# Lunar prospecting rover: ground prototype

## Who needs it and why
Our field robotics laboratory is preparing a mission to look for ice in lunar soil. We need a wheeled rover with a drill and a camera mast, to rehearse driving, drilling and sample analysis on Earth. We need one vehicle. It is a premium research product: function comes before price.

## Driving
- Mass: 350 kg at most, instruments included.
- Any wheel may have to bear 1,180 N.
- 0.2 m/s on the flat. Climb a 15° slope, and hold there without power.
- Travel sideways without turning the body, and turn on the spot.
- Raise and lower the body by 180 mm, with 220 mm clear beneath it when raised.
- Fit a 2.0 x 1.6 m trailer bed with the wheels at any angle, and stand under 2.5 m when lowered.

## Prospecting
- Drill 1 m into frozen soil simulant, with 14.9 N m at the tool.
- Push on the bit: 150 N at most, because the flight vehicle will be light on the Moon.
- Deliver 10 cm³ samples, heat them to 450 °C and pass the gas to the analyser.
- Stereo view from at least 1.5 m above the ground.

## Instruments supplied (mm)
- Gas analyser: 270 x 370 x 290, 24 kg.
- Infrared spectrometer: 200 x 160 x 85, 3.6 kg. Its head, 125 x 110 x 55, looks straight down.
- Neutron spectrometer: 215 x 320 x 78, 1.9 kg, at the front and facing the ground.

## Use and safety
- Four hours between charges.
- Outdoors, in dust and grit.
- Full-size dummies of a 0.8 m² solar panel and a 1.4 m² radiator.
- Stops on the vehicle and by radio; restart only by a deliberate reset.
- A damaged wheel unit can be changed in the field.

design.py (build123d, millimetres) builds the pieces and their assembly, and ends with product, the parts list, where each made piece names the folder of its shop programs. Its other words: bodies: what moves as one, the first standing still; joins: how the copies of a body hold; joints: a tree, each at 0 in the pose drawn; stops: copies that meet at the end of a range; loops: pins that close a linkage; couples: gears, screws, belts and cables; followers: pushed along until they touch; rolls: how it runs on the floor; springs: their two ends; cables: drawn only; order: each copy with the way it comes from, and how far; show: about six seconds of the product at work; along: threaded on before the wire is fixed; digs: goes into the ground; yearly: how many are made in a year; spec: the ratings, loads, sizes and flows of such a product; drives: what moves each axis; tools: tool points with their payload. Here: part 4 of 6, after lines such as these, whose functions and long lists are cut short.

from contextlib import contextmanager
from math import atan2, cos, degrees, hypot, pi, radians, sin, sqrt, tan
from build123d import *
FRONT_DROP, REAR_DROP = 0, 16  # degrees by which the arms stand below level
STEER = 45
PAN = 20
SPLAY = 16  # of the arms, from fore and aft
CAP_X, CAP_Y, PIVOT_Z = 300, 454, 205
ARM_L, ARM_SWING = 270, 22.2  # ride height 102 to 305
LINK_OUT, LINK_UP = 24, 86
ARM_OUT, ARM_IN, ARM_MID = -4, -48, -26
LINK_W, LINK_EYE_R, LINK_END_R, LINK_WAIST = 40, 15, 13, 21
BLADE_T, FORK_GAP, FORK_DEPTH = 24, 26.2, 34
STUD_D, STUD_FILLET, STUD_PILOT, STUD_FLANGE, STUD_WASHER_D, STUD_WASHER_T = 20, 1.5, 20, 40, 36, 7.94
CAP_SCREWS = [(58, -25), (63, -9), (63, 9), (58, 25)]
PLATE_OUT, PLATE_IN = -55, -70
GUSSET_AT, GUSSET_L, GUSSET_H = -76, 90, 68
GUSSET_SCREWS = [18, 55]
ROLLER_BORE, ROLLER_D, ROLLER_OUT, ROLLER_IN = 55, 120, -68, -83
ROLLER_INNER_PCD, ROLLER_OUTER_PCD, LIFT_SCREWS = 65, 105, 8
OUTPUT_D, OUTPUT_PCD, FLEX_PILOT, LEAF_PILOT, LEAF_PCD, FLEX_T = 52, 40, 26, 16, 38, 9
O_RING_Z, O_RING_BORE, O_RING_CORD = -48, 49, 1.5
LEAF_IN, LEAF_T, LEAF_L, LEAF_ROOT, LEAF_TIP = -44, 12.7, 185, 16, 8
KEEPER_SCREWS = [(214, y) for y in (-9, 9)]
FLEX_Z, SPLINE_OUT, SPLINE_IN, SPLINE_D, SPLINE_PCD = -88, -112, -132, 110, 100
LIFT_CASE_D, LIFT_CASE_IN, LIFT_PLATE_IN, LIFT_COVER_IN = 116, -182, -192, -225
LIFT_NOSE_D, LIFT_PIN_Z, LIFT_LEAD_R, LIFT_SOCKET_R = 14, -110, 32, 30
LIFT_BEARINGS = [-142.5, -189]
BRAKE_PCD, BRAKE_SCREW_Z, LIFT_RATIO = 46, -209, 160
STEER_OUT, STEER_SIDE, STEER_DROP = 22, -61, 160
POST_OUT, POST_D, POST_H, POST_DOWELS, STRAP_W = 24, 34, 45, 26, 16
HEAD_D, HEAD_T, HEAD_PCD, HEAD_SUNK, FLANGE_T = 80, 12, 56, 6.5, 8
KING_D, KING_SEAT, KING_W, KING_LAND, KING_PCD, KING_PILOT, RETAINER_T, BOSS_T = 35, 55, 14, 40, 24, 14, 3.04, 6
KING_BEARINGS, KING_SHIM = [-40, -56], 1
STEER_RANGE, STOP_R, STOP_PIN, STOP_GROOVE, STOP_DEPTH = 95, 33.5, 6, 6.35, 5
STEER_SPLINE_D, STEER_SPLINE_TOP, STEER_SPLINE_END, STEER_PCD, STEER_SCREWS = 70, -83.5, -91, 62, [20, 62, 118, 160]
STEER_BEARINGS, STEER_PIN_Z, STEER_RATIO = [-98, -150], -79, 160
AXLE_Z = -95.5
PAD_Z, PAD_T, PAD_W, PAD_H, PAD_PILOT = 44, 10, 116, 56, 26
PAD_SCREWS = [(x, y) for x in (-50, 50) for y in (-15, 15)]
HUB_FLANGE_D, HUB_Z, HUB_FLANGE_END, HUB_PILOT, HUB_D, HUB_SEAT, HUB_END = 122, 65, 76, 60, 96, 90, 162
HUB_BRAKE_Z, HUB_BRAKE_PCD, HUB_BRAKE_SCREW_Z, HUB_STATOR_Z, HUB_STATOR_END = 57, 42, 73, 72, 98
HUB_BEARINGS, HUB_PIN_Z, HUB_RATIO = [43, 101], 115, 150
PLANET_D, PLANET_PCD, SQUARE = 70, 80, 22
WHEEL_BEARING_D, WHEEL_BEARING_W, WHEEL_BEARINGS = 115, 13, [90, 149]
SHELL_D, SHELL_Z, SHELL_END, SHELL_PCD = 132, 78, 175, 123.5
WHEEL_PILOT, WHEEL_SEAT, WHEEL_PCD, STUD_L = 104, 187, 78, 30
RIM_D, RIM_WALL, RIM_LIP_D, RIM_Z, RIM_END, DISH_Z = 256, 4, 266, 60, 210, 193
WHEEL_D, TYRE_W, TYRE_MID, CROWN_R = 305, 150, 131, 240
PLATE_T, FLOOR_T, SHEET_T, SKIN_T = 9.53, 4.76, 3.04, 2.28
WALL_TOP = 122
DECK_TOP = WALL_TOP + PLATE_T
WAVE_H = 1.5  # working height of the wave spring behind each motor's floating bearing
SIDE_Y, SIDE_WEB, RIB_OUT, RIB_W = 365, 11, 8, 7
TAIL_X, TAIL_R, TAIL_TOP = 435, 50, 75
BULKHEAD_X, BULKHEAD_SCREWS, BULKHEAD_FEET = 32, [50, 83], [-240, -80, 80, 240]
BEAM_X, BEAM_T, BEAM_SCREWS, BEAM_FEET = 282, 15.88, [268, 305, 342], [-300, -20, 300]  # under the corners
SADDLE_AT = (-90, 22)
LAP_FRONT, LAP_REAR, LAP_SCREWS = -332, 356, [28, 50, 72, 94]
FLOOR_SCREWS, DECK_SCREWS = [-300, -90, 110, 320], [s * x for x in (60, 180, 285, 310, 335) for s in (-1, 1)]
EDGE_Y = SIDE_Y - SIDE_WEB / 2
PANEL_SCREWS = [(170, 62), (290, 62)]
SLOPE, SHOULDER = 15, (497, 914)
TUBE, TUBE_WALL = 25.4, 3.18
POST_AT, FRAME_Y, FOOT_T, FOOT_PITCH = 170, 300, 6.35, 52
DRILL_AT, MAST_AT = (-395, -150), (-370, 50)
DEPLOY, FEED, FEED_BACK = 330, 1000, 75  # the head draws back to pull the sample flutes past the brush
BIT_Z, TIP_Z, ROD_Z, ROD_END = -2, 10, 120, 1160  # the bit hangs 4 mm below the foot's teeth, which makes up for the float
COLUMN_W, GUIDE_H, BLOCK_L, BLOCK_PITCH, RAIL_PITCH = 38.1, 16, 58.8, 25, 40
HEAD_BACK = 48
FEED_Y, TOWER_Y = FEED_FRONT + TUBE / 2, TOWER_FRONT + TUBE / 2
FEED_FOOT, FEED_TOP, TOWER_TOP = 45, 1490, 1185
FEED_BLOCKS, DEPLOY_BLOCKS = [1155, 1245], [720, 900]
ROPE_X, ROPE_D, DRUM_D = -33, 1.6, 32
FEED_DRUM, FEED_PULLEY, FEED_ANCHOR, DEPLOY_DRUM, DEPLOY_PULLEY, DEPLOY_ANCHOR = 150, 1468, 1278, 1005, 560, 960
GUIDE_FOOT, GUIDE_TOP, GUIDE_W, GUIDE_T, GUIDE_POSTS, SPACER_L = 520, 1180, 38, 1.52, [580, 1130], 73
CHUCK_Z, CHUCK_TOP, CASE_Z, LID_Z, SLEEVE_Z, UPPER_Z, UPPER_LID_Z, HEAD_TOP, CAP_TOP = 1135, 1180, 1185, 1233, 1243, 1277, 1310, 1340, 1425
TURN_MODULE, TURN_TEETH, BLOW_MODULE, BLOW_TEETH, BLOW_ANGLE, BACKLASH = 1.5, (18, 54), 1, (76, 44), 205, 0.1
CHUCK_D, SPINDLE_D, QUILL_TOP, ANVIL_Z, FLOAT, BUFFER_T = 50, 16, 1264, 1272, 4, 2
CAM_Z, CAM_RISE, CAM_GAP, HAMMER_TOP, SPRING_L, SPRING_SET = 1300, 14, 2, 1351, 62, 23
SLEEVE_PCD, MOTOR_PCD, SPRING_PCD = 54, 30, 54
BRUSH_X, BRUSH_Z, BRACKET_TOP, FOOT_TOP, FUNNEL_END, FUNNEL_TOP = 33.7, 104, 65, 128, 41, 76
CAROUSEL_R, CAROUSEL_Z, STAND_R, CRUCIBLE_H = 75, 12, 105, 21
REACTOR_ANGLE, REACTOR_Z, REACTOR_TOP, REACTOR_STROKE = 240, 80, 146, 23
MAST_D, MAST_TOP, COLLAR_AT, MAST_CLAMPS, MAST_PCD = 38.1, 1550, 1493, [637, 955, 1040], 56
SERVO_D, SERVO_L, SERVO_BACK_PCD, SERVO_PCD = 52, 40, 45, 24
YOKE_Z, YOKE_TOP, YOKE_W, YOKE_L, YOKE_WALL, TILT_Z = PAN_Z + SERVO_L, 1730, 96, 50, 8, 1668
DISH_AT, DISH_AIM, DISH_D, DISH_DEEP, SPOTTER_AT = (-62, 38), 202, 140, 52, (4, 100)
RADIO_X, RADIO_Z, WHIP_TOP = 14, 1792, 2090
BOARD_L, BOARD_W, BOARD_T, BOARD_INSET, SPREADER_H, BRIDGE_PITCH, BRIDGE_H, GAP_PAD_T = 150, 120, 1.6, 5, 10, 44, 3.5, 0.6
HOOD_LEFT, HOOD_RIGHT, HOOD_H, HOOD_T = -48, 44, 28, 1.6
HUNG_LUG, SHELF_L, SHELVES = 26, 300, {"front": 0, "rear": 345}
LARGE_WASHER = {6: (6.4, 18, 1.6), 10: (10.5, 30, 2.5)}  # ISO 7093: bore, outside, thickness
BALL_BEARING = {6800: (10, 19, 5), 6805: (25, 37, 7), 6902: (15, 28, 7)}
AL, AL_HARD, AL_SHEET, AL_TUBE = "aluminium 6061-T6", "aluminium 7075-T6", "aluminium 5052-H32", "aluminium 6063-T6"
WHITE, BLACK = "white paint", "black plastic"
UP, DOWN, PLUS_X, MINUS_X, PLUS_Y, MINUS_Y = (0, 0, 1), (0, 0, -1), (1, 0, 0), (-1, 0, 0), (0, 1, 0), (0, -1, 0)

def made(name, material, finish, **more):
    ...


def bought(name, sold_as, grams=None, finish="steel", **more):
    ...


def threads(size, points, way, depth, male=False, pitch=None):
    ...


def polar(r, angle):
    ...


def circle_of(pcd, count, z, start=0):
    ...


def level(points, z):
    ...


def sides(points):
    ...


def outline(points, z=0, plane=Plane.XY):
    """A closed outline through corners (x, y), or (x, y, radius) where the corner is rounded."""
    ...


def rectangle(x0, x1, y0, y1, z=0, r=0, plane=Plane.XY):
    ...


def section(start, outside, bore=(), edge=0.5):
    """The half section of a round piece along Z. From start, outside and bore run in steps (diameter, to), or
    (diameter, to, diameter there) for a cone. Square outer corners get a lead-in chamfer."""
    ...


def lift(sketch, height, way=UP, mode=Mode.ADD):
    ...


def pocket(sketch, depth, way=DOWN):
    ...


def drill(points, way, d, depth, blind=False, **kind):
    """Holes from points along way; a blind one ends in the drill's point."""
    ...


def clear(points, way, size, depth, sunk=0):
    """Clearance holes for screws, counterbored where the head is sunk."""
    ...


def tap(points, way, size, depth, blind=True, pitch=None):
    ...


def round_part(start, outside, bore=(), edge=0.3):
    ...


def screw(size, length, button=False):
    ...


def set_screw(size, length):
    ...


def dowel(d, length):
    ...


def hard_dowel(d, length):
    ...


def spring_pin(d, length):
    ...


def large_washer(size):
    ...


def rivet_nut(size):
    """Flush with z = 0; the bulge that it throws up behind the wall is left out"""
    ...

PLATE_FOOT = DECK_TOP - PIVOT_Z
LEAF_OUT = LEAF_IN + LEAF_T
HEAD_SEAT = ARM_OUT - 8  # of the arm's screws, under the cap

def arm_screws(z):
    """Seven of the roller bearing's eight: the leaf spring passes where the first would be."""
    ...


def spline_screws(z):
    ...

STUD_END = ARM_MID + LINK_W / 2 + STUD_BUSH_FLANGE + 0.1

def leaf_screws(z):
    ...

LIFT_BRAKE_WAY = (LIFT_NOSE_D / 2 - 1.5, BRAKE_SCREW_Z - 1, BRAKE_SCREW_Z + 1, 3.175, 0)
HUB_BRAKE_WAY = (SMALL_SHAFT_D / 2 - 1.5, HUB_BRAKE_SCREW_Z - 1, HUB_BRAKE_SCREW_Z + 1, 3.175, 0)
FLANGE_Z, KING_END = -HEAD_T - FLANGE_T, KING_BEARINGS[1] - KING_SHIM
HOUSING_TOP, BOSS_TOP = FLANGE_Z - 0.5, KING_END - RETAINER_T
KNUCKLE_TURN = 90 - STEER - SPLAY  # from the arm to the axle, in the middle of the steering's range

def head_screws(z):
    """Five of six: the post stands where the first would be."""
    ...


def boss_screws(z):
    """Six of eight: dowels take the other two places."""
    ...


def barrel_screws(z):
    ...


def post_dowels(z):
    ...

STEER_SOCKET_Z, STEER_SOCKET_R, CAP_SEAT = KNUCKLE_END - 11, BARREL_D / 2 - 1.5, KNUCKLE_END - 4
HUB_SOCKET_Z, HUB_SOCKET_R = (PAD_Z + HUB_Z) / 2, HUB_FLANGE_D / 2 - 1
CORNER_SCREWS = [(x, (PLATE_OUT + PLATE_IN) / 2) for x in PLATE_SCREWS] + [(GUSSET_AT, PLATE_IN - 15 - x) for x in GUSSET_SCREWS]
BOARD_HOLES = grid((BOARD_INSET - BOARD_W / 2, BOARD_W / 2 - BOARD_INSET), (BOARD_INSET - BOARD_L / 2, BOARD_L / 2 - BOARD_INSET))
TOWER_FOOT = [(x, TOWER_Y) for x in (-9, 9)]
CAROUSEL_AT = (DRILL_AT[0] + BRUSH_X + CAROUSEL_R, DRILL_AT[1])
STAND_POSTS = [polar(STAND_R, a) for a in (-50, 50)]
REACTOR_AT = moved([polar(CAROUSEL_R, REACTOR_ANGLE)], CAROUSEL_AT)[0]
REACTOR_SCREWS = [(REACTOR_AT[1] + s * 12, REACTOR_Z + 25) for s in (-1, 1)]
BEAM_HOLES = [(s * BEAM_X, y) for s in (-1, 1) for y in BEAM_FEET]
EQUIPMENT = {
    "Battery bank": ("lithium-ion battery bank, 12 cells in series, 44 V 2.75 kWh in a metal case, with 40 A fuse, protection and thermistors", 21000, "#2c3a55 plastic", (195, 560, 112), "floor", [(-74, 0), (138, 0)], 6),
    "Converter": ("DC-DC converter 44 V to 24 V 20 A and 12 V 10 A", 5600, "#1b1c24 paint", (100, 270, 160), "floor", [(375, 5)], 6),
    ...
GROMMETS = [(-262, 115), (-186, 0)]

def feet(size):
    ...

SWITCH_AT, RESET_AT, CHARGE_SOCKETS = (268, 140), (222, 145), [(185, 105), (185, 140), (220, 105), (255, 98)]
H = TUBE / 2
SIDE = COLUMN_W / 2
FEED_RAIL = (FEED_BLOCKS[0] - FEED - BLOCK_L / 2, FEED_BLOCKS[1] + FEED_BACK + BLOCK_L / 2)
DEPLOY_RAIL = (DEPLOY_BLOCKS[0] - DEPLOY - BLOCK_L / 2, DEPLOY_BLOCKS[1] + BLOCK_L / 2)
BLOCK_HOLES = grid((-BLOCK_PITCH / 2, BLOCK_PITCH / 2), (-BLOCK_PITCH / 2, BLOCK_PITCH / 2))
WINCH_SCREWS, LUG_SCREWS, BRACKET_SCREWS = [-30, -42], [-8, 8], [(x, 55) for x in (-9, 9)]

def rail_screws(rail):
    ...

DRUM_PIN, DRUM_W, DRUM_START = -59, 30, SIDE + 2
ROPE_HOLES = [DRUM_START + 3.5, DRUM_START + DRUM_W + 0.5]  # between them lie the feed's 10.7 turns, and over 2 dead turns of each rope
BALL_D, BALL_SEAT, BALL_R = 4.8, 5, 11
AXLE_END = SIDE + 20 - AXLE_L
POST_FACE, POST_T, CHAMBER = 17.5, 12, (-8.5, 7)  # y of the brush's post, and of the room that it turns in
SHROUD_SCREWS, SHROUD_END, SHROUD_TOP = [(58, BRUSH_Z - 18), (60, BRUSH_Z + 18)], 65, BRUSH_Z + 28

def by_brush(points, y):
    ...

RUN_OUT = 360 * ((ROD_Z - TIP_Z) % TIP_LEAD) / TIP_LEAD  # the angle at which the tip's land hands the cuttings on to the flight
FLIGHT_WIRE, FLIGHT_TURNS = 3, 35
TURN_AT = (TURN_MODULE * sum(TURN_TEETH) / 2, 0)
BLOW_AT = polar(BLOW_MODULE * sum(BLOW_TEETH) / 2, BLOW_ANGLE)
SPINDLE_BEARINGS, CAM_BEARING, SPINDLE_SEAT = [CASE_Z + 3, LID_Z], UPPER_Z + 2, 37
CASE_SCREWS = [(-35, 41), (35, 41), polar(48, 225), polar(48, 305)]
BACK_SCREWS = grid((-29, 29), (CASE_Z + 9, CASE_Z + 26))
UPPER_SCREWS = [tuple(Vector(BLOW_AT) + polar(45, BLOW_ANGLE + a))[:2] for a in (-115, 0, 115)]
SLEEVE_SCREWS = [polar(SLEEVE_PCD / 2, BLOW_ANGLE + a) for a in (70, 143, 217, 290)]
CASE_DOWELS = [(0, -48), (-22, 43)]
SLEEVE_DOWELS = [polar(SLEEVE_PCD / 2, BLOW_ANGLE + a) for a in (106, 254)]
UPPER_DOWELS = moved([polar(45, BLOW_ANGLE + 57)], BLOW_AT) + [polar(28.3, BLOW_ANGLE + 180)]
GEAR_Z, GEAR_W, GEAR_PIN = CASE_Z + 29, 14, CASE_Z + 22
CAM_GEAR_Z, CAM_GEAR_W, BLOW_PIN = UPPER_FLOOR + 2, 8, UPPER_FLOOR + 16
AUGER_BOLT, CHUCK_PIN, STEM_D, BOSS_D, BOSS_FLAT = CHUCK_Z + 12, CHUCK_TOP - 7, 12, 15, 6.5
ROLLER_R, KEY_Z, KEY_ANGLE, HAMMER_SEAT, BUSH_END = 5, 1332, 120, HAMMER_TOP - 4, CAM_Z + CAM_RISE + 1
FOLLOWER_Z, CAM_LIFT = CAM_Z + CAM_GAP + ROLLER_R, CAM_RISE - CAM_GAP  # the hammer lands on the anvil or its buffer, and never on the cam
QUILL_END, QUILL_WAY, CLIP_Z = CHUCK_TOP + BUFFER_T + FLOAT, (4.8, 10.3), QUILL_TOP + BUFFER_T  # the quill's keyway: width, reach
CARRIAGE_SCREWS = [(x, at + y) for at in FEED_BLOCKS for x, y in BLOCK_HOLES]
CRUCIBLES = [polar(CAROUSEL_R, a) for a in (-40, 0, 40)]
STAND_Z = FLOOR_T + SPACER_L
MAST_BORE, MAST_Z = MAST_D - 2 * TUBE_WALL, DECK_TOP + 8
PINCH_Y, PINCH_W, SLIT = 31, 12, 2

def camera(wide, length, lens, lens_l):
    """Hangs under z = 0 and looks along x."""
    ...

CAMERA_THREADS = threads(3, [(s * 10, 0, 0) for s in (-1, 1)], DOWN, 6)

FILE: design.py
bought("Small camera", "wide-angle GigE camera, 12 V 3 W", 130, "#22242c paint", threads=CAMERA_THREADS)(lambda: camera(30, 44, 32, 30))

DISH_PROFILE = [(0, 0), *((r, DISH_DEEP * (r**2 - 12**2) / ((DISH_D / 2) ** 2 - 12**2)) for r in (12, 24, 36, 48, 59, DISH_D / 2))]  # inside: a parabola on a flat foot
DISH_T = 1.21


@made("Dish", "aluminium 3003-H14", WHITE)
def make_dish():
    with BuildPart() as p:
        slopes = [degrees(atan2(b[1] - a[1], b[0] - a[0])) for a, b in zip(DISH_PROFILE, DISH_PROFILE[1:])]
        outside = [tuple(Vector(q) + polar(DISH_T / cos(radians(b - a) / 2), (a + b) / 2 - 90))[:2] for q, a, b in zip(DISH_PROFILE, slopes[:1] + slopes, slopes + slopes[-1:])]
        revolve(outline(DISH_PROFILE + outside[::-1], plane=Plane.XZ), Axis.Z)
        clear([(0, 0, 0)], DOWN, 5, DISH_T)
    return p.part


@bought("Dish feed", "5.8 GHz splash plate feed with coaxial M5 stud", 60, "#d9d5da paint", threads=threads(5, [(0, 0, -DISH_T)], DOWN, 10, True))
def make_dish_feed():
    with BuildPart() as p:
        revolve(section(-DISH_T - 10, [(5, 0), (14, 8), (8, DISH_DEEP + 26), (24, DISH_DEEP + 30)], edge=0.3), Axis.Z)
    return p.part


RADIO_SCREWS, STUB_Z = [RADIO_Z + 12, RADIO_Z + 30], RADIO_Z - 10


@made("Radio post", AL, "#8a5a2c anodised aluminium")
def make_radio_post():
    with BuildPart() as p:
        revolve(section(YOKE_TOP, [(22, RADIO_Z + 42)]), Axis.Z)
        tap([(0, 0, YOKE_TOP)], UP, 6, 16)
        clear([(0, 11, z) for z in RADIO_SCREWS], MINUS_Y, 4, 22, sunk=4)
        tap([(11, 0, STUB_Z)], MINUS_X, 6, 10)
    return p.part


@bought("Radio", "outdoor radio 5.8 GHz with whip antenna, dish port and remote stop relay, 24 V 8 W", 300, "#e9edf4 plastic", threads=threads(4, [(0, -11, z) for z in RADIO_SCREWS], MINUS_Y, 9))
def make_radio():
    with BuildPart() as p:
        lift(rectangle(-26, 24, -47, -11, RADIO_Z, 8), 142)
        fillet(p.edges().group_by(Axis.Z)[-1], 5)
        add(Pos(-8, -29) * round_part(RADIO_Z + 142, [(13, RADIO_Z + 170), (11, WHIP_TOP, 8)]))
        lift(outline([(24, RADIO_Z + 22), (44, RADIO_Z + 22, 4), (44, RADIO_Z + 70, 10), (24, RADIO_Z + 128)], 22, Plane.XZ), 14, MINUS_Y)  # its moulded fin
        for z, high in ((RADIO_Z + 116, 16), (RADIO_Z + 88, 8)):  # lamp windows
            pocket(rectangle(-16, -6, z, z + high, 47, 3, Plane.XZ), 1, PLUS_Y)
        drill([(0, -11, z) for z in RADIO_SCREWS], MINUS_Y, 4, 9)
    return p.part


@bought("Stub antenna", "swivel stub antenna of the radio stop, M6 stud", 30, BLACK, threads=threads(6, [(0, 0, 0)], DOWN, 8, True))
def make_stub_antenna():
    with BuildPart() as p:
        revolve(section(-8, [(6, 0), (12, 22)], edge=0.3), Axis.Z)
        add(Pos(0, 0, 17) * Rot(0, 27, 0) * round_part(0, [(9, 40, 11), (13, 108, 12)]))
    return p.part


# ---------------------------------------------------------------- putting it together

PLACES, BODIES, JOINS, JOINTS, LOOPS, COUPLES, DRIVES, CABLES, ORDER = {}, {"chassis": []}, [], [], [], [], [], [], []
STOPS, FOLLOWERS, SPRINGS = [], [], []
OPEN = [ORDER]  # the steps of the group on the bench
HERE = Location()


def spot(frame, *p):
    return [round(v, 4) for v in (frame * Pos(*p)).position]


def heading(frame, way):
    return [round(v, 6) for v in (frame * Pos(*way)).position - frame.position]


def facing(p, way, x=None):
    return Plane(p, x_dir=x, z_dir=way).location


def place(name, body, at):
    PLACES.setdefault(name, []).append(at)
    copy = f"{name}-{len(PLACES[name])}"
    BODIES.setdefault(body, []).append(copy)
    return copy


def step(copies, frame=None, way=None, travel=60):
    OPEN[-1].append({"put": copies, **({"from": heading(frame, way), "travel": travel} if way else {})})


def put(name, body, frame, way=None, travel=60, at=HERE, **joins):
    """Places a piece in frame and fits it from way; press=, glue= and so on name what it is joined to."""
    copy = place(name, body, frame * at)
    step([copy], frame, way, travel)
    for kind, others in joins.items():
        JOINS.extend([copy, other, kind] for other in ([others] if isinstance(others, str) else others))
    return copy


def put_pair(names, bodies, frame, way=None, travel=60, at=HERE):
    """The parts of a bought unit go in together."""
    copies = [place(name, body, frame * at) for name, body in zip(names, bodies)]
    step(copies, frame, way, travel)
    return copies


def put_bearing(name, inner, outer, frame, z, way, travel=60, held="press"):
    """inner, outer: the body of each ring, and the piece that it is fast on or in, if any."""
    rings = put_pair([f"{name} inner", f"{name} outer"], [inner[0], outer[0]], frame, way, travel, Pos(0, 0, z))
    JOINS.extend([copy, seat[1], kind] for copy, seat, kind in zip(rings, (inner, outer), ("press", held)) if len(seat) > 1)
    return rings


def fasten(size, length, body, frame, points, out, button=False, then=None, sunk=0):
    """Screws whose heads bear at points and look toward out; then is the rest of their way out."""
    copies = [place(screw(size, length, button), body, frame * facing(p, out)) for p in points]
    step(copies, frame, out, length + 2)
    if then:
        OPEN[-1][-1] = {"put": copies, "path": [heading(frame, Vector(out) * (length + sunk + 2)), heading(frame, then)]}
    return copies


def set_nuts(size, body, frame, points, out, tube):
    for p in points:
        put(rivet_nut(size), body, frame, out, 20, facing(p, out), crimp=tube)


def set_dowels(name, body, frame, points, way, *pieces):
    """Dowels whose lower ends come to lie at points."""
    return [put(name, body, frame, way, 20, Pos(*p), press=pieces) for p in points]


def pin_through(d, length, body, frame, z, *pieces):
    return put(spring_pin(d, length), body, frame, (1, 0, 0), length + 4, facing((-length / 2, 0, z), (1, 0, 0)), press=pieces)


def fix_brake_disc(length, body, frame, way):
    floor, start, end, *_ = way
    put(set_screw(3, length), body, frame, PLUS_X, length + 2, facing((floor + length, 0, (start + end) / 2), PLUS_X))


@contextmanager
def built_aside(name, frame, way, travel):
    """What is put inside is built on the bench, and then fitted as one."""
    OPEN.append([])
    yield
    steps = OPEN.pop()
    OPEN[-1].append({"group": name, "steps": steps})
    step([f"@{name}"], frame, way, travel)


def joint(name, on, moves, frame, limits=None, way=UP, kind="hinge", at=(0, 0, 0), **more):
    JOINTS.append({"name": name, "type": kind, "on": on, "moves": moves, "at": spot(frame, *at), "axis": heading(frame, way), **({"range": limits} if limits else {}), **more})


def drive(name, by, rated, peak, speed, brake=False):
    DRIVES.append({"joint": name, "by": by, "rated": rated, "peak": peak, "speed": speed, "brake": brake})


def via(body, frame, *points):
    """Points of a cable that one body carries: (x, y, z), or (x, y, z, direction)."""
    return [(body, Vector(spot(frame, *p[:3])), Vector(heading(frame, p[3])) if p[3:] else None) for p in points]


def cable(d, *runs, finish="black rubber"):
    points, through = sum(runs, []), []
    for before, (body, p, way), after in zip(points[:1] + points, points, points[1:] + points[-1:]):
        way = way or sum((step.normalized() for step in (p - before[1], after[1] - p) if step.length), Vector())
        through.append([body, [round(v, 2) for v in p], [round(v, 4) for v in way.normalized()]])
    CABLES.append({"d": d, "finish": finish, "through": through})

def corner_frames(body, sx, sy):
    """The frames of the corner at the end sx and the side sy. hand is 1 where the suspension's y points up."""
    hand, drop = -sx * sy, FRONT_DROP if sx < 0 else REAR_DROP
    along, out = polar(1, SPLAY), polar(1, SPLAY + 90)
    base = body * facing((sx * CAP_X, sy * CAP_Y, PIVOT_Z), (sx * out[0], sy * out[1], 0), (sx * along[0], sy * along[1], 0))
    reach, rise = polar(ARM_L, -drop)
    upright = base * Pos(reach, hand * rise)
    king = upright * facing((STEER_OUT, -hand * STEER_DROP, STEER_SIDE), (0, hand, 0), (1, 0, 0))
    knuckle = king * Rot(0, 0, -hand * KNUCKLE_TURN)
    hub = knuckle * facing((0, 0, AXLE_Z), (1, 0, 0), (0, hand * sx, 0))
    return hand, drop, base, upright, king, knuckle, hub


_front, _rear = (Vector(spot(corner_frames(HERE, sx, -1)[-1], 0, 0, TYRE_MID)) for sx in (-1, 1))
DIP = degrees(atan2(_front.Z - _rear.Z, _rear.X - _front.X))
_camber = sin(radians(DIP)) * sin(radians(STEER))
BODY = Pos(0, 0, CROWN_R + (WHEEL_D / 2 - CROWN_R) * sqrt(1 - _camber**2) - spot(Rot(0, -DIP, 0), *_front)[2]) * Rot(0, -DIP, 0)
CORNERS = {"front left": (-1, -1), "rear left": (1, -1), "rear right": (1, 1), "front right": (-1, 1)}
WHEEL_TURN = {"front left": 80, "rear left": 105, "rear right": 0, "front right": 0}
TYRES = {}


def build_suspension(c, hand, base, arm):
    """Corner plate, actuator, spring and lower arm."""
    fixed, moving, rotor = "chassis", f"{c} arm", f"{c} lift rotor"
    plate = put("Corner plate A" if hand > 0 else "Corner plate B", fixed, base)
    put("Arm seal", fixed, base, UP, 20, Pos(0, 0, PLATE_OUT - 9), press=plate)
    inner, outer = place("Roller bearing inner", moving, arm), place("Roller bearing outer", fixed, base)
    step([inner, outer], base, DOWN, 30)
    put("Angle ring", moving, arm, DOWN, 20, glue=inner)
    with built_aside(f"{c} gear housing", base, DOWN, 40):
        housing = put("Gear housing", fixed, base)
        put("Angle reader", fixed, base, UP, 20, glue=housing)
    fasten(5, 40, fixed, base, circle_of(ROLLER_OUTER_PCD, LIFT_SCREWS, PLATE_OUT), UP)
    put("Output ring", moving, arm, UP, 40)
    with built_aside(f"{c} output shaft", arm, DOWN, 80):
        put("Output shaft", moving, arm)
        put("O-ring", moving, arm, UP, 15, Pos(0, 0, O_RING_Z))
    flexspline = put("Lift flexspline", moving, arm, DOWN, 60)
    fasten(8, 20, moving, arm, circle_of(OUTPUT_PCD, LIFT_SCREWS, FLEX_Z - FLEX_T), DOWN)
    put("Series spring", moving, arm, UP, 20)
    fasten(8, 25, moving, arm, leaf_screws(LEAF_OUT), UP)
    put("Lift circular spline", fixed, base, DOWN, 40)
    with built_aside(f"{c} lift motor", base, DOWN, 50):
        case = put("Lift motor housing", fixed, base)
        stator = put("Lift stator", fixed, base, DOWN, 50, glue=case)
        put("Wave spring 6902", fixed, base, DOWN, 50, Pos(0, 0, LIFT_BEARINGS[0] + BALL_BEARING[6902][2]), press=case)
        with built_aside(f"{c} lift shaft", base, DOWN, 90):
            shaft = put("Lift rotor shaft", rotor, base)
            magnets = put("Lift rotor", rotor, base, DOWN, 80, glue=shaft)
            put_bearing("Bearing 6902", (rotor, shaft), (fixed,), base, LIFT_BEARINGS[0], UP)
            _, locating = put_bearing("Bearing 6902", (rotor, shaft), (fixed,), base, LIFT_BEARINGS[1], DOWN)
            put("Circlip", rotor, base, DOWN, 30, Pos(0, 0, LIFT_BEARINGS[1] - 1))
        generator = put("Lift wave generator", rotor, base, UP, 40)
        pin_through(4, 26, rotor, base, LIFT_PIN_Z, generator, shaft)
    put("Lift end plate", fixed, base, DOWN, 50, glue=locating)
    put_pair(["Brake magnet", "Brake disc"], [fixed, rotor], base, DOWN, 40)
    fasten(3, 10, fixed, base, circle_of(BRAKE_PCD, 3, LIFT_PLATE_IN - 4), DOWN)
    fix_brake_disc(12, rotor, base, LIFT_BRAKE_WAY)
    encoder = Pos(0, 0, LIFT_COVER_IN + 10)
    put("Encoder disc", rotor, base, DOWN, 20, encoder, glue=shaft)
    with built_aside(f"{c} lift cover", base, DOWN, 40):
        cover = put("Lift cover", fixed, base)
        put("Encoder reader", fixed, base, UP, 40, encoder, glue=cover)
        put("Socket", fixed, base, DOWN, 10, facing((-LIFT_SOCKET_R, 0, LIFT_COVER_IN), DOWN, MINUS_X))
    fasten(5, 100, fixed, base, spline_screws(LIFT_PLATE_IN - 3), DOWN)
    put("Lower arm", moving, arm, UP, 40)
    fasten(5, 70, moving, arm, arm_screws(HEAD_SEAT), UP)
    put("Load pin", moving, arm, DOWN, 40, Pos(LEAF_L, 0))
    put("Pin keeper", moving, arm, PLUS_X, 10)
    fasten(4, 10, moving, arm, level(KEEPER_SCREWS, ARM_IN - SHEET_T), DOWN, button=True)
    put("Arm cap", moving, arm, UP, 20)
    fasten(4, 12, moving, arm, level(CAP_SCREWS, 0), UP, button=True)
    joint(f"{c} lift motor", fixed, rotor, base, way=(0, 0, hand), at=(0, 0, LIFT_BEARINGS[0]))
    COUPLES.append({"follows": f"{c} lift motor", "drive": f"{c} lift", "ratio": -LIFT_RATIO, "between": [generator, flexspline], "unit": True})
    drive(f"{c} lift", [stator, magnets], 255, 484, 19, brake=True)


def build_steering(c, king, knuckle, turned):
    """The barrel is built and tried on the bench, and comes off the leg as one."""
    fixed, moving, rotor = f"{c} upright", f"{c} knuckle", f"{c} steering rotor"
    encoder = Pos(0, 0, STEER_BEARINGS[1] + 10)
    with built_aside(f"{c} steering", king, DOWN, 20):
        housing = put("Steering housing", moving, knuckle)
        rings = [put_bearing("King bearing", (fixed,), (moving, housing), knuckle, z, way)[0] for z, way in zip(KING_BEARINGS, (UP, DOWN))]
        put("Steering seal", moving, knuckle, UP, 20, Pos(0, 0, HOUSING_TOP - 5), press=housing)
        kingpin = put("Kingpin", fixed, king, UP, 50, press=rings)
        pin, = set_dowels(hard_dowel(STOP_PIN, 12), fixed, knuckle, [(STOP_R, 0, HOUSING_TOP - STOP_DEPTH + 0.5)], UP, kingpin)
        put("King shim", fixed, king, DOWN, 30)
        put("King retainer", fixed, king, DOWN, 30)
        set_dowels(hard_dowel(5, 16), fixed, king, circle_of(KING_PCD, 2, KING_END - 8), DOWN, kingpin)
        flexspline = put("Steering flexspline", fixed, king, DOWN, 50)
        fasten(5, 20, fixed, king, boss_screws(BOSS_TOP - BOSS_T), DOWN)
        put("Steering circular spline", moving, knuckle, DOWN, 20)
        set_dowels(hard_dowel(4, 18), moving, knuckle, circle_of(STEER_PCD, 2, STEER_SPLINE_END - 5, 90), DOWN, housing)
        with built_aside(f"{c} steering motor", knuckle, DOWN, 40):
            case = put("Knuckle", moving, knuckle)
            stator = put("Steering stator", moving, knuckle, DOWN, 50, glue=case)
            with built_aside(f"{c} steering shaft", knuckle, DOWN, 80):
                shaft = put("Steering rotor shaft", rotor, knuckle)
                magnets = put("Steering rotor", rotor, knuckle, DOWN, 60, glue=shaft)
                put("Encoder disc", rotor, knuckle, DOWN, 30, encoder, glue=shaft)
                put_bearing("Bearing 6800", (rotor, shaft), (moving, case), knuckle, STEER_BEARINGS[0], UP, held="glue")
                put_bearing("Bearing 6800", (rotor, shaft), (moving,), knuckle, STEER_BEARINGS[1], DOWN)
            generator = put("Steering wave generator", rotor, knuckle, UP, 30)
            put(spring_pin(3, 16), rotor, knuckle, MINUS_X, 50, facing((-8, 0, STEER_PIN_Z), PLUS_X), press=[generator, shaft])
        with built_aside(f"{c} steering cap", knuckle, DOWN, 40):
            cap = put("Steering cap", moving, turned)
            put("Wave spring 6800", moving, knuckle, UP, 30, Pos(0, 0, STEER_BEARINGS[1] - WAVE_H), press=cap)
            put("Encoder reader", moving, knuckle, UP, 30, encoder, glue=cap)
        fasten(4, 60, moving, knuckle, barrel_screws(CAP_SEAT), DOWN)
    fasten(6, 12, fixed, king, head_screws(-HEAD_SUNK), UP, then=(-120, 0, 0), sunk=HEAD_SUNK)
    STOPS.extend({"joint": f"{c} steer", "at": s * STEER_RANGE, "between": [housing, pin]} for s in (-1, 1))
    joint(f"{c} steering motor", moving, rotor, knuckle, at=(0, 0, STEER_BEARINGS[0]))
    COUPLES.append({"follows": f"{c} steering motor", "drive": f"{c} steer", "ratio": STEER_RATIO, "between": [generator, flexspline], "unit": True})
    # The current is limited to the gear's repeated peak. The wheel is held to 100 N m, steering or at rest, for the sake of the leg's screw;
    # that asks 86 N m of the steering gear
    drive(f"{c} steer", [stator, magnets], 62, 120, 30)


def build_hub(c, hub, wheel):
    fixed, moving, rotor = f"{c} knuckle", f"{c} wheel", f"{c} hub rotor"
    encoder = Pos(0, 0, HUB_BEARINGS[0] + 10)
    with built_aside(f"{c} hub drive", hub, UP, 30):
        case = put("Hub housing", fixed, hub)
        stator = put("Hub stator", fixed, hub, DOWN, 50, glue=case)
        put("Wave spring 6800", fixed, hub, DOWN, 60, Pos(0, 0, HUB_BEARINGS[1] + BALL_BEARING[6800][2]), press=case)
        with built_aside(f"{c} hub cap", hub, DOWN, 80):
            cap = put("Hub cap", fixed, hub)
            put("Encoder reader", fixed, hub, UP, 20, encoder, glue=cap)
            put("Socket", fixed, hub, MINUS_X, 10, facing((-HUB_SOCKET_R, 0, HUB_SOCKET_Z), MINUS_X, DOWN))
            with built_aside(f"{c} hub shaft", hub, UP, 30):
                shaft = put("Hub rotor shaft", rotor, hub)
                magnets = put("Hub rotor", rotor, hub, DOWN, 50, glue=shaft)
                put_pair(["Hub brake magnet", "Hub brake disc"], [fixed, rotor], hub, DOWN, 40)
                put("Encoder disc", rotor, hub, DOWN, 30, encoder, glue=shaft)
                put_bearing("Bearing 6800", (rotor, shaft), (fixed, cap), hub, HUB_BEARINGS[0], DOWN, held="glue")
                put_bearing("Bearing 6800", (rotor, shaft), (fixed,), hub, HUB_BEARINGS[1], UP)
                sun = put("Planetary sun", rotor, hub, UP, 20)
                pin_through(3, 14, rotor, hub, HUB_PIN_Z, sun, shaft)
            fasten(3, 14, fixed, hub, circle_of(HUB_BRAKE_PCD, 3, PAD_Z + 5), DOWN)
            fix_brake_disc(6, rotor, hub, HUB_BRAKE_WAY)
        with built_aside(f"{c} hub shell", hub, UP, 100):
            shell = put("Hub shell", moving, wheel)
            put_bearing("Wheel bearing", (fixed, case), (moving, shell), wheel, WHEEL_BEARINGS[0], DOWN)
            put_bearing("Wheel bearing", (fixed, case), (moving, shell), wheel, WHEEL_BEARINGS[1], UP)
            put("Hub seal", moving, wheel, DOWN, 20, Pos(0, 0, SHELL_Z + 2), press=shell)
        carrier = place("Planetary carrier", moving, wheel)
        step([place("Planetary ring", fixed, hub), carrier], hub, UP, 80)
        fasten(5, 16, fixed, hub, circle_of(PLANET_PCD, 6, HUB_END + 6), UP)
        put("Drive flange", moving, wheel, UP, 40, press=carrier)
        fasten(4, 16, moving, wheel, circle_of(SHELL_PCD, 6, SHELL_END + 5), UP)
        step([place("Wheel stud", moving, wheel * Pos(*p)) for p in circle_of(WHEEL_PCD, 3, SHELL_END + STUD_L)], wheel, UP, 20)
    fasten(6, 40, fixed, hub, level(PAD_SCREWS, PAD_Z - PAD_T), DOWN)
    sy = CORNERS[c][1]
    joint(f"{c} wheel", fixed, moving, hub, way=(0, 0, -sy), at=(0, 0, TYRE_MID))
    joint(f"{c} hub motor", fixed, rotor, hub, way=(0, 0, -sy), at=(0, 0, HUB_BEARINGS[1]))
    COUPLES.append({"follows": f"{c} hub motor", "drive": f"{c} wheel", "ratio": HUB_RATIO, "between": [sun, carrier], "unit": True})
    drive(f"{c} wheel", [stator, magnets], 69, 100, 94, brake=True)


def put_bushes(body, seat, frame, wide, name="Pivot bush"):
    for side in (1, -1):
        put(name, body, frame, (0, 0, side), 15, facing((0, 0, ARM_MID + side * wide / 2), (0, 0, side)), press=seat)


def build_corner(c):
    sx, sy = CORNERS[c]
    hand, drop, base, upright, king, knuckle, hub = corner_frames(BODY, sx, sy)
    swing, upper = Rot(0, 0, -hand * drop), Pos(LINK_OUT, hand * LINK_UP)
    arm, link, wheel = base * swing, base * upper * swing, hub * Rot(0, 0, WHEEL_TURN[c])
    joint(f"{c} lift", "chassis", f"{c} arm", base, [drop - ARM_SWING, drop + ARM_SWING], (0, 0, hand), at=(0, 0, ROLLER_OUT))
    joint(f"{c} knee", f"{c} arm", f"{c} upright", upright, way=(0, 0, hand), at=(0, 0, ARM_MID))
    joint(f"{c} link", "chassis", f"{c} link", link, way=(0, 0, hand), at=(0, 0, ARM_MID))
    LOOPS.append({"between": [f"{c} link", f"{c} upright"], "at": spot(link, ARM_L, 0, ARM_MID), "axis": heading(base, UP)})
    joint(f"{c} steer", f"{c} upright", f"{c} knuckle", king, [-STEER_RANGE, STEER_RANGE], at=(0, 0, KING_BEARINGS[0]))
    with built_aside(f"{c} corner", BODY, UP, 60):
        build_suspension(c, hand, base, arm)
        put("Gusset", "chassis", base, DOWN, 20, facing((GUSSET_AT - hand * PLATE_T / 2, hand * PLATE_FOOT, PLATE_IN), (hand, 0, 0), DOWN))
        fasten(6, 25, "chassis", base, [(GUSSET_AT, hand * (PLATE_FOOT + y), PLATE_OUT) for y in GUSSET_SCREWS], UP)
        put("Link stud", "chassis", link, UP, 30)
        put("Stud washer", "chassis", link, DOWN, 10)
        fasten(12, 25, "chassis", link, [(0, 0, PLATE_IN - STUD_WASHER_T)], DOWN)
        with built_aside(f"{c} link", link, UP, 60):
            put_bushes(f"{c} link", put("Upper link", f"{c} link", link), link, LINK_W, "Stud bush")
        put(large_washer(10), "chassis", link, UP, 10, Pos(0, 0, STUD_END))
        fasten(10, 16, "chassis", link, [(0, 0, STUD_END + LARGE_WASHER[10][2])], UP, button=True)
        with built_aside(f"{c} leg", arm, (1, 0, 0), 70):
            leg = put("Upright A" if hand > 0 else "Upright B", f"{c} upright", upright)
            put_bushes(f"{c} upright", leg, upright, BLADE_T)
            put_bushes(f"{c} upright", leg, upright * upper, BLADE_T)
            set_dowels(hard_dowel(5, 16), f"{c} upright", king, post_dowels(POST_H - 8), DOWN, leg)
            head = put("Steering head", f"{c} upright", king, DOWN, 20)
            fasten(16, 65, f"{c} upright", king, [(POST_OUT, 0, 17 - HEAD_T)], DOWN)
            set_dowels(hard_dowel(5, 16), f"{c} upright", king, circle_of(HEAD_PCD, 2, FLANGE_Z + 0.5, 90), DOWN, head)
            turned = knuckle * Rot(0, 0, hand * sx * 90)  # the cap's socket looks forward
            build_steering(c, king, knuckle, turned)
            put("Loom strap", f"{c} upright", king, tie=head)
            OPEN[-1][-1]["in_place"] = "tied"
            build_hub(c, hub, wheel)
            put("Socket", f"{c} knuckle", turned, MINUS_X, 30, facing((-STEER_SOCKET_R, 0, STEER_SOCKET_Z), MINUS_X, UP))
        for name, body, frame, span in (("Arm pin", f"{c} arm", arm, ARM_OUT - ARM_IN), ("Link pin", f"{c} link", link, LINK_W)):
            put(name, body, frame, UP, 60, Pos(ARM_L, 0))
            clip = place("Pin clip", body, frame * Pos(ARM_L, 0, ARM_MID - span / 2 - 1.25))
            step([clip], frame, (-1, 0, 0), 20)
    under = hand * (PLATE_FOOT - PLATE_T)
    fasten(6, 20, "chassis", base, [(x, under, z) for x, z in CORNER_SCREWS], (0, -hand, 0))


def fit_wheel(c):
    sx, sy = CORNERS[c]
    wheel, body = corner_frames(BODY, sx, sy)[-1] * Rot(0, 0, WHEEL_TURN[c]), f"{c} wheel"
    with built_aside(f"{c} wheel", wheel, UP, 150):
        rim = put("Wheel rim", body, wheel)
        TYRES[c] = put("Tyre", body, wheel, DOWN, 160, Pos(0, 0, TYRE_MID) * Rot(90 + 90 * sy, 0, 0), glue=rim)
    for name, z in (("Wheel washer", DISH_Z), ("Wheel nut", DISH_Z + 2)):
        step([place(name, body, wheel * Pos(*p)) for p in circle_of(WHEEL_PCD, 3, z)], wheel, UP, 25)


def fit_equipment(seat, frame, thick, out=UP):
    """Units stand on a plate whose face is z = 0 of frame, or hang under it."""
    for name, (*_, size, where, places, thread) in EQUIPMENT.items():
        for at in places if where == seat else ():
            here = frame * facing((*at, 0), out, PLUS_X)
            put(name, "chassis", here, UP, size[2] + 130 * (seat == "floor"))
            if seat == "belly":
                fasten(thread, 30, "chassis", here, level(feet(size), HUNG_LUG), UP)
            else:
                fasten(thread, 12, "chassis", here, level(feet(size), -thick), DOWN, button=True)


def fit_board(name, frame):
    spreader = put("Heat spreader", "chassis", frame, UP, 20)
    if name == "Driver board":
        put("Gap pad", "chassis", frame, UP, 10, glue=spreader)
    put(name, "chassis", frame, UP, 20, Pos(0, 0, SPREADER_H))
    put("Board hood", "chassis", frame, UP, 30, Pos(0, 0, SPREADER_H + BOARD_T))
    fasten(3, 45, "chassis", frame, level(BOARD_HOLES, SPREADER_H + BOARD_T + HOOD_H), UP)


def fit_servo(name, fixed, moving, frame, way, limits, speed, travel=60):
    by = put_pair(["Servo", "Servo output"], [fixed, moving], frame, way, travel)
    joint(name, fixed, moving, frame, limits, at=(0, 0, SERVO_L - 6))
    drive(name, by, 5, 11, speed)


def build_oven():
    oven, reactor = BODY * Pos(*CAROUSEL_AT), BODY * Pos(*REACTOR_AT)
    put("Hearth", "chassis", reactor, UP, 10)
    with built_aside("oven", oven, UP, 130):
        put("Oven stand", "chassis", oven, at=Pos(0, 0, STAND_Z))
        fit_servo("carousel", "chassis", "carousel", oven * facing((0, 0, STAND_Z), DOWN, PLUS_X), UP, None, 10)
        fasten(3, 10, "chassis", oven, circle_of(SERVO_BACK_PCD, 4, STAND_Z + FLOOR_T, 45), UP)
        put("Carousel hub", "carousel", oven, DOWN, 20)
        plate = put("Carousel", "carousel", oven, DOWN, 30)
        fasten(3, 30, "carousel", oven, circle_of(SERVO_PCD, 4, CAROUSEL_Z, 45), DOWN)
        for at in STAND_POSTS:
            put("Spacer post", "chassis", oven, DOWN, 20, Pos(*at, FLOOR_T))
        fasten(5, 16, "chassis", oven, level(STAND_POSTS, STAND_Z + FLOOR_T), UP)
        cups = [place("Crucible", "carousel", oven * Pos(*at, CAROUSEL_Z + SHEET_T)) for at in CRUCIBLES]
        OPEN[-1].append({"put": cups, "path": [heading(oven, (0, 0, 7)), heading(oven, (70, 0, 0))]})
        JOINS.extend([cup, plate, "rests"] for cup in cups)
    fasten(5, 16, "chassis", oven, level(STAND_POSTS, 0), DOWN, button=True)
    with built_aside("front beam", BODY, UP, 130):
        put("Front beam", "chassis", BODY, at=facing((-BEAM_X - BEAM_T / 2, 0, 0), PLUS_X, PLUS_Y))
        case, bell = put_pair(["Reactor actuator", "Reactor"], ["chassis", "reactor"], reactor, MINUS_X, 20)
        fasten(5, 25, "chassis", BODY, [(BEAM_T / 2 - BEAM_X, y, z) for y, z in REACTOR_SCREWS], PLUS_X)
    joint("reactor", "chassis", "reactor", reactor, [-REACTOR_STROKE, 0], kind="slide", at=(0, 0, REACTOR_Z + 10), after={"carousel": 360 - REACTOR_ANGLE})
    STOPS.extend({"joint": "reactor", "at": at, "between": [bell, other]} for at, other in ((0, case), (-REACTOR_STROKE, cups[1])))
    drive("reactor", [case, bell], 150, 250, 5, brake=True)  # no brake: its screw locks itself


def build_tub():
    put("Floor", "chassis", BODY)
    for at in GROMMETS:
        put("Grommet", "chassis", BODY, UP, 10, Pos(*at))
    put("Left side", "chassis", BODY * facing((0, -SIDE_Y, 0), MINUS_Y, PLUS_X), PLUS_Y, 20)
    put("Right side", "chassis", BODY * facing((0, SIDE_Y, 0), PLUS_Y, PLUS_X), MINUS_Y, 20)
    put("Bulkhead", "chassis", BODY, UP, 130, facing((BULKHEAD_X - PLATE_T / 2, 0, 0), PLUS_X, PLUS_Y))
    fasten(5, 16, "chassis", BODY, sides([(x, EDGE_Y, 0) for x in FLOOR_SCREWS]) + [(BULKHEAD_X, y, 0) for y in BULKHEAD_FEET], DOWN, button=True)
    put("Nose wall", "chassis", BODY, UP, 130)
    put("Tail wall", "chassis", BODY, PLUS_X, 110)
    for s in (-1, 1):
        fasten(5, 20, "chassis", BODY, [(BULKHEAD_X, s * SIDE_Y, z) for z in BULKHEAD_SCREWS], (0, s, 0), button=True)
        fasten(4, 12, "chassis", BODY, [(LAP_REAR, s * (SIDE_Y + SHEET_T), z) for z in LAP_SCREWS], (0, s, 0), button=True)
        fasten(4, 12, "chassis", BODY, [(LAP_FRONT, s * (SIDE_Y - SIDE_WEB - SHEET_T), z) for z in LAP_SCREWS[::3]], (0, -s, 0), button=True)
    tail = BODY * facing((TAIL_X, 0, 0), PLUS_X, PLUS_Y)
    put("Connector panel", "chassis", tail, UP, 20)
    fasten(4, 8, "chassis", tail, level(PANEL_SCREWS, -SHEET_T), DOWN, button=True, then=(0, 200, 0))
    put("Main switch", "chassis", tail, DOWN, 40, Pos(*SWITCH_AT))
    put("Button nut", "chassis", tail, UP, 40, facing((*SWITCH_AT, FLOOR_T), DOWN))
    put("Reset button", "chassis", tail, UP, 40, Pos(*RESET_AT, FLOOR_T))
    put("Button nut", "chassis", tail, DOWN, 40, Pos(*RESET_AT))
    for at in CHARGE_SOCKETS:
        put("Charge socket", "chassis", tail, UP, 10, Pos(*at, FLOOR_T))
    for s in (-1, 1):
        put("Cable saddle", "chassis", BODY, (0, -s, 0), 10, facing((SADDLE_AT[0], s * (SIDE_Y - SIDE_WEB), SADDLE_AT[1]), (0, -s, 0), PLUS_X))
        fasten(5, 18, "chassis", BODY, [(SADDLE_AT[0], s * SIDE_Y, SADDLE_AT[1])], (0, s, 0), button=True)
    fit_equipment("belly", BODY, FLOOR_T, DOWN)
    fit_equipment("floor", BODY * Pos(0, 0, FLOOR_T), FLOOR_T)
    build_oven()
    put("Rear beam", "chassis", BODY, UP, 130, facing((BEAM_X - BEAM_T / 2, 0, 0), PLUS_X, PLUS_Y))
    fasten(5, 16, "chassis", BODY, level(BEAM_HOLES, 0), DOWN, button=True)


DRILL, MAST = BODY * Pos(*DRILL_AT), BODY * Pos(*MAST_AT)
ROOF = BODY * Pos(SHOULDER[0], 0, SHOULDER[1]) * Rot(0, -SLOPE, 0)


def build_slide(name, fixed, moving, tube, y, rail, blocks, drum, pulley, limits):
    """Rail, end stops, winch and return pulley on a column."""
    front, kind = DRILL * Pos(0, y - H), name.capitalize()
    copies = [place(f"{kind} rail", fixed, front)] + [place(f"{kind} block", moving, front * Pos(0, 0, z)) for z in blocks]
    step(copies, front, MINUS_Y, 30)
    covered = [z for z in rail_screws(rail) if any(abs(z - at) < BLOCK_L / 2 + 4 for at in blocks)]
    fasten(3, 10, fixed, front, [(0, -5.5, z) for z in rail_screws(rail) if z not in covered], MINUS_Y)
    fasten(3, 10, fixed, front, [(0, -5.5, z) for z in covered], MINUS_Y)
    OPEN[-1][-1]["aside"] = {block: heading(front, (0, 0, blocks[0] - blocks[1] - 70)) for block in copies[1:]}
    for z, at, block in ((rail[0] - 8, limits[0], copies[1]), (rail[1] + 8, limits[1], copies[-1])):
        STOPS.append({"joint": name, "at": at, "between": [block, put("End stop", fixed, front, MINUS_Y, 20, Pos(0, 0, z))]})
        fasten(3, 10, fixed, front, [(0, -5.5, z)], MINUS_Y)
    winch = DRILL * Pos(0, y, drum)
    reel = winch * facing((0, 0, 0), MINUS_X, PLUS_Y)
    put("Capstan bush", fixed, reel, UP, 10, Pos(0, 0, SIDE), press=tube)
    set_nuts(4, fixed, winch, [(SIDE, 0, z) for z in WINCH_SCREWS], PLUS_X, tube)
    by = put_pair(["Winch motor", "Winch shaft"], [fixed, f"{name} capstan"], winch, PLUS_X, 90)
    fasten(4, 16, fixed, winch, [(SIDE + 4, 0, z) for z in WINCH_SCREWS], PLUS_X)
    with built_aside(f"{name} capstan", reel, UP, 50):
        capstan = put("Capstan", f"{name} capstan", reel)
        for z, way in zip(ROPE_HOLES, (DOWN, UP)):
            put("Rope ball", f"{name} capstan", reel, way, 10, facing((BALL_R + (BALL_SEAT - BALL_D) / 2, 0, z), PLUS_X))
    pin_through(3, 16, f"{name} capstan", reel, -DRUM_PIN, capstan, by[1])
    idler = DRILL * facing((0, y, pulley), MINUS_X, PLUS_Y)
    put("Pulley", f"{name} pulley", idler, UP, 10)
    put("Pulley bolt", fixed, idler, UP, 80, Pos(0, 0, AXLE_END))
    put("Pulley washer", fixed, idler, DOWN, 20, facing((0, 0, -SIDE), DOWN))
    put("Pulley nut", fixed, idler, DOWN, 20, facing((0, 0, AXLE_END), DOWN))
    joint(name, fixed, moving, front, limits, kind="slide", at=(0, -7, blocks[0]))
    joint(f"{name} capstan", fixed, f"{name} capstan", reel, at=(0, 0, -SIDE - 10))
    joint(f"{name} pulley", fixed, f"{name} pulley", idler, at=(0, 0, -ROPE_X))
    for wheel in ("capstan", "pulley"):  # the rope's front run carries the slide
        COUPLES.append({"follows": f"{name} {wheel}", "drive": name, "ratio": 360 / (pi * DRUM_D), "cable": True})
    drive(name, by, 185, 500, 10, brake=True)  # no brake: the worm locks itself


def build_head():
    fixed = "drill head"
    rotary_case = put("Rotary case", fixed, DRILL)
    set_dowels(dowel(4, 10), fixed, DRILL, level(CASE_DOWELS, LID_Z - 5), UP, rotary_case)
    with built_aside("quill", DRILL, UP, 90):
        gear = put("Spindle gear", "quill", DRILL)
        put_bearing("Bearing 6805", ("quill", gear), (fixed,), DRILL, SPINDLE_BEARINGS[0], DOWN)
        _, upper = put_bearing("Bearing 6805", ("quill", gear), (fixed,), DRILL, SPINDLE_BEARINGS[1], UP)
        with built_aside("spindle", DRILL, DOWN, 100):
            spindle = put("Spindle", "auger", DRILL)
            put("Probe plug", "auger", DRILL, DOWN, 10, Pos(0, 4.5, ROD_END), glue=spindle)
            buffers = [put("Spindle buffer", "auger", DRILL, UP, 100, Pos(0, 0, CHUCK_TOP))]
            put("Spindle key", "auger", DRILL, PLUS_X, 10)
        buffers.append(put("Spindle buffer", "auger", DRILL, UP, 20, Pos(0, 0, QUILL_TOP)))
        put("Spindle clip", "auger", DRILL, MINUS_X, 25, Pos(0, 0, CLIP_Z))
    turn, blow = DRILL * Pos(*TURN_AT), DRILL * Pos(*BLOW_AT)
    with built_aside("rotary lid", DRILL, UP, 70):
        lid = put("Rotary lid", fixed, DRILL, glue=upper)
        set_dowels(dowel(4, 10), fixed, DRILL, level(SLEEVE_DOWELS, SLEEVE_Z - 5), UP, lid)
        mesh = turn * Rot(0, 0, 180 / TURN_TEETH[0])
        by = [place("Rotary motor", fixed, turn * Pos(0, 0, SLEEVE_Z)), place("Rotary motor shaft", "rotary pinion", mesh * Pos(0, 0, SLEEVE_Z))]
        step(by, DRILL, UP, 60)
        fasten(4, 12, fixed, turn, circle_of(MOTOR_PCD, 4, LID_Z + 4.5, 45), DOWN)
        pinion = put("Rotary pinion", "rotary pinion", mesh, DOWN, 30)
        pin_through(4, 20, "rotary pinion", mesh, GEAR_PIN, pinion, by[1])
        with built_aside("anvil sleeve", DRILL, UP, 10):
            sleeve = put("Anvil sleeve", fixed, DRILL)
            rings = put_pair(["Slip ring stator", "Slip ring rotor"], [fixed, "quill"], DRILL, DOWN, 30)
            JOINS.extend([[rings[0], sleeve, "glue"], [rings[1], gear, "glue"]])
            set_dowels(dowel(4, 10), fixed, DRILL, level(SLEEVE_DOWELS, UPPER_Z - 5), UP, sleeve)
        case = put("Hammer case", fixed, DRILL, UP, 10)
        set_dowels(dowel(4, 10), fixed, DRILL, level(UPPER_DOWELS, UPPER_LID_Z - 5), UP, case)
        fasten(4, 45, fixed, DRILL, level(SLEEVE_SCREWS, LID_Z + 4.5), DOWN)
    fasten(4, 20, fixed, DRILL, level(CASE_SCREWS, SLEEVE_Z), UP)
    joint("auger", fixed, "quill", DRILL, way=DOWN, at=(0, 0, SPINDLE_BEARINGS[0] + 3))
    joint("float", "quill", "auger", DRILL, [0, FLOAT], kind="slide", at=(0, 0, GEAR_Z), holds_by="load")
    STOPS.extend({"joint": "float", "at": at, "between": [buffer, gear]} for at, buffer in zip((FLOAT, 0), buffers))
    joint("rotary pinion", fixed, "rotary pinion", turn, way=DOWN, at=(0, 0, SLEEVE_Z + 10))
    COUPLES.append({"follows": "rotary pinion", "drive": "auger", "ratio": -TURN_TEETH[1] / TURN_TEETH[0], "between": [pinion, gear]})
    drive("auger", by, 14.9, 25, 720)
    ramp = DRILL * Rot(0, 0, BLOW_ANGLE)
    keyed = ramp * Rot(0, 0, KEY_ANGLE - 90)
    with built_aside("cam", DRILL, UP, 40):
        cam = put("Hammer cam", "cam", ramp * Rot(0, 0, 7 * 360 / BLOW_TEETH[1]))
        put_bearing("Cam bearing", ("cam", cam), (fixed,), DRILL, CAM_BEARING, DOWN)
    with built_aside("hammer lid", DRILL, UP, 50):
        hammer_lid = put("Hammer lid", fixed, DRILL)
        put("Hammer bush", fixed, keyed, UP, 30, press=hammer_lid)
        mesh = blow * Rot(0, 0, BLOW_ANGLE + 180 / BLOW_TEETH[0])
        by = [place("Hammer motor", fixed, blow * Pos(0, 0, HEAD_TOP)), place("Hammer motor shaft", "hammer gear", mesh * Pos(0, 0, HEAD_TOP))]
        step(by, DRILL, UP, 60)
        fasten(4, 12, fixed, blow, circle_of(MOTOR_PCD, 4, HEAD_TOP - 6, 45), DOWN)
        wheel = put("Hammer gear", "hammer gear", mesh, DOWN, 30)
        pin_through(4, 20, "hammer gear", mesh, BLOW_PIN, wheel, by[1])
    fasten(4, 40, fixed, DRILL, level(UPPER_SCREWS, HEAD_TOP), UP)
    buffer = put("Hammer buffer", fixed, DRILL, UP, 10)
    with built_aside("hammer", DRILL, UP, 90):
        hammer = put("Hammer", "hammer", keyed)
        rollers = [put("Cam follower", "hammer", keyed, (0, s, 0), 20, facing((0, s * BOSS_FLAT, FOLLOWER_Z), (0, s, 0))) for s in (1, -1)]
    put("Hammer key", fixed, keyed, PLUS_Y, 22, facing((0, 0, KEY_Z), PLUS_Y, UP), glue=hammer_lid)
    spring = put("Hammer spring", fixed, DRILL, UP, 10, Pos(0, 0, HAMMER_TOP))
    put("Spring cap", fixed, ramp, UP, 80)
    fasten(4, 12, fixed, DRILL, circle_of(SPRING_PCD, 3, HEAD_TOP + 5, BLOW_ANGLE + 60), UP)
    joint("cam", fixed, "cam", DRILL, way=DOWN, at=(0, 0, CAM_BEARING + 3))
    joint("hammer gear", fixed, "hammer gear", blow, way=DOWN, at=(0, 0, HEAD_TOP + 10))
    joint("hammer", fixed, "hammer", DRILL, [0, CAM_LIFT], kind="slide", at=(0, 0, HEAD_TOP - 10))
    COUPLES.append({"follows": "hammer gear", "drive": "cam", "ratio": -BLOW_TEETH[1] / BLOW_TEETH[0], "between": [wheel, cam]})
    FOLLOWERS.append({"joint": "hammer", "between": [rollers[0], cam], "toward": -1})
    STOPS.append({"joint": "hammer", "at": 0, "between": [hammer, buffer]})
    SPRINGS.append({"copy": spring, "from": ["hammer", spot(DRILL, 0, 0, HAMMER_TOP)], "to": [fixed, spot(DRILL, 0, 0, HAMMER_TOP + SPRING_L)]})
    drive("cam", by, 2.9, 5.7, 3480)
    chuck = put("Chuck", "auger", DRILL, DOWN, 30)
    pin_through(6, CHUCK_D, "auger", DRILL, CHUCK_PIN, chuck, spindle)

def build_drill():
    stage, head = "drill stage", "drill head"
    with built_aside("drill", DRILL, UP, 200):
        tower = put("Drill tower", "chassis", DRILL)
        put("Tower plug", "chassis", DRILL, DOWN, 80)
        put("Tower cap", "chassis", DRILL, UP, 20, Pos(0, TOWER_Y, TOWER_TOP), press=tower)
        fasten(5, 16, "chassis", DRILL, [(0, TOWER_Y + H, DECK_TOP + z) for z in (30, 55)], PLUS_Y)
        for z in MAST_CLAMPS:
            CLAMPS.append(put("Mast clamp", "chassis", MAST, PLUS_Y, 20, Pos(0, 0, z)))
            step([place(screw(5, 12), "chassis", DRILL * facing((0, TOWER_Y + H - TUBE_WALL, z + 8), MINUS_Y))], DRILL, MINUS_Y, 40)
        build_slide("deployment", "chassis", stage, tower, TOWER_Y, DEPLOY_RAIL, DEPLOY_BLOCKS, DEPLOY_DRUM, DEPLOY_PULLEY, [-DEPLOY, 0])
        with built_aside("feed stage", DRILL, MINUS_Y, 60):
            feed_column = put("Feed column", stage, DRILL)
            build_slide("feed", stage, head, feed_column, FEED_Y, FEED_RAIL, FEED_BLOCKS, FEED_DRUM, FEED_PULLEY, [-FEED, FEED_BACK])
            lug = DRILL * facing((-SIDE - SKIN_T - FOOT_T, FEED_Y, DEPLOY_ANCHOR), PLUS_X, PLUS_Y)
            set_nuts(4, stage, lug, [(0, y, FOOT_T + SKIN_T) for y in LUG_SCREWS], DOWN, feed_column)
            put("Lug spacer", stage, lug, DOWN, 10, Pos(0, 0, FOOT_T))
            put("Rope lug", stage, lug, DOWN, 10)
            fasten(4, 20, stage, lug, [(0, y, 0) for y in LUG_SCREWS], DOWN, button=True)
            put("Rope anchor", stage, lug, DOWN, 10, facing((TOWER_Y - DRUM_D / 2 - FEED_Y, 0, 0), DOWN))
            for z in GUIDE_POSTS:
                put("Spacer post", stage, DRILL, MINUS_X, 10, facing((-SIDE, FEED_Y, z), MINUS_X))
            fasten(5, 50, stage, DRILL, [(SIDE, FEED_Y, z) for z in GUIDE_POSTS], PLUS_X)
            put("Cable guide", stage, DRILL, MINUS_X, 10)
            fasten(5, 10, stage, DRILL, [(-SIDE - SPACER_L - GUIDE_T, FEED_Y, z) for z in GUIDE_POSTS], MINUS_X)
            carriage = DRILL * facing((0, HEAD_BACK + PLATE_T, 0), MINUS_Y, PLUS_X)
            put("Head carriage", head, carriage, UP, 10)
            fasten(3, 10, head, carriage, level(CARRIAGE_SCREWS, PLATE_T - 3), UP)
            put("Rope anchor", head, carriage, DOWN, 10, facing((ROPE_X, FEED_ANCHOR, 0), DOWN))
            with built_aside("drill head", DRILL, MINUS_Y, 30):
                build_head()
            fasten(5, 16, head, carriage, level(BACK_SCREWS, 0), DOWN)
        inside = [place(screw(3, 6), stage, DRILL * facing((x, FEED_Y + H - TUBE_WALL, at + z), MINUS_Y)) for at in DEPLOY_BLOCKS for x, z in BLOCK_HOLES]
        step(inside, DRILL, MINUS_Y, 35)
        with built_aside("auger", DRILL, DOWN, 40):
            rod = put("Auger rod", "auger", DRILL)
            put("Auger flight", "auger", DRILL, DOWN, 1010, Pos(0, 0, ROD_Z + FLIGHT_WIRE / 2 + 0.1) * Rot(0, 0, RUN_OUT), solder=rod)
            tip = put("Auger tip", "auger", DRILL, DOWN, 20, solder=rod)
            put("Temperature probe", "auger", DRILL, UP, ROD_END + 20, glue=tip)
        put("Auger bolt", "auger", DRILL, PLUS_X, 70, facing((-CHUCK_D / 2, 0, AUGER_BOLT), PLUS_X))
        put("Pulley nut", "auger", DRILL, MINUS_X, 15, facing((-CHUCK_D / 2, 0, AUGER_BOLT), MINUS_X))
        with built_aside("drill foot", DRILL, DOWN, 140):
            bracket = put("Foot bracket", stage, DRILL)
            put("Drill foot", stage, DRILL, DOWN, 90, press=bracket)
            put("Funnel", stage, DRILL, UP, 40, Pos(BRUSH_X, 0), press=bracket)
            put("Brush shroud", stage, DRILL, PLUS_X, 60)
            brush = DRILL * facing((BRUSH_X, POST_FACE, BRUSH_Z), MINUS_Y)
            OPEN[-1].append({"put": [place("Brush wheel", "brush", brush)], "path": [heading(DRILL, (2.5, 0, 0)), heading(DRILL, (0, -30, 0))]})
            put("Brush bolt", stage, brush, UP, 40)
            put("Brush cover", stage, DRILL, MINUS_Y, 10, facing((0, CHAMBER[0], 0), MINUS_Y, PLUS_X))
            fasten(4, 35, stage, DRILL, by_brush(SHROUD_SCREWS, CHAMBER[0] - GUIDE_T), MINUS_Y)
            joint("brush", stage, "brush", brush, at=(0, 0, 10))
        fasten(5, 40, stage, DRILL, [(x, FEED_Y + H, z) for x, z in BRACKET_SCREWS], PLUS_Y)
        put("Drill bit", "auger", DRILL, DOWN, 30)
    fasten(6, 25, "chassis", DRILL, level(TOWER_FOOT, WALL_TOP), DOWN)


CLAMPS = []
HEAD = MAST * Rot(0, 0, PAN)
CRADLE = HEAD * facing((0, 0, TILT_Z), MINUS_Y, PLUS_X)


def build_mast():
    put("Mast foot", "chassis", MAST, UP, 20)
    fasten(5, 16, "chassis", MAST, circle_of(MAST_PCD, 4, MAST_Z, 45), UP)
    tube = put("Mast tube", "chassis", MAST, UP, 930, clamp=CLAMPS)
    pin_through(6, 40, "chassis", MAST, MAST_Z + 20, tube, "Mast foot-1")
    fasten(5, 25, "chassis", MAST, [(PINCH_W, PINCH_Y, z + 8) for z in MAST_CLAMPS], PLUS_X)
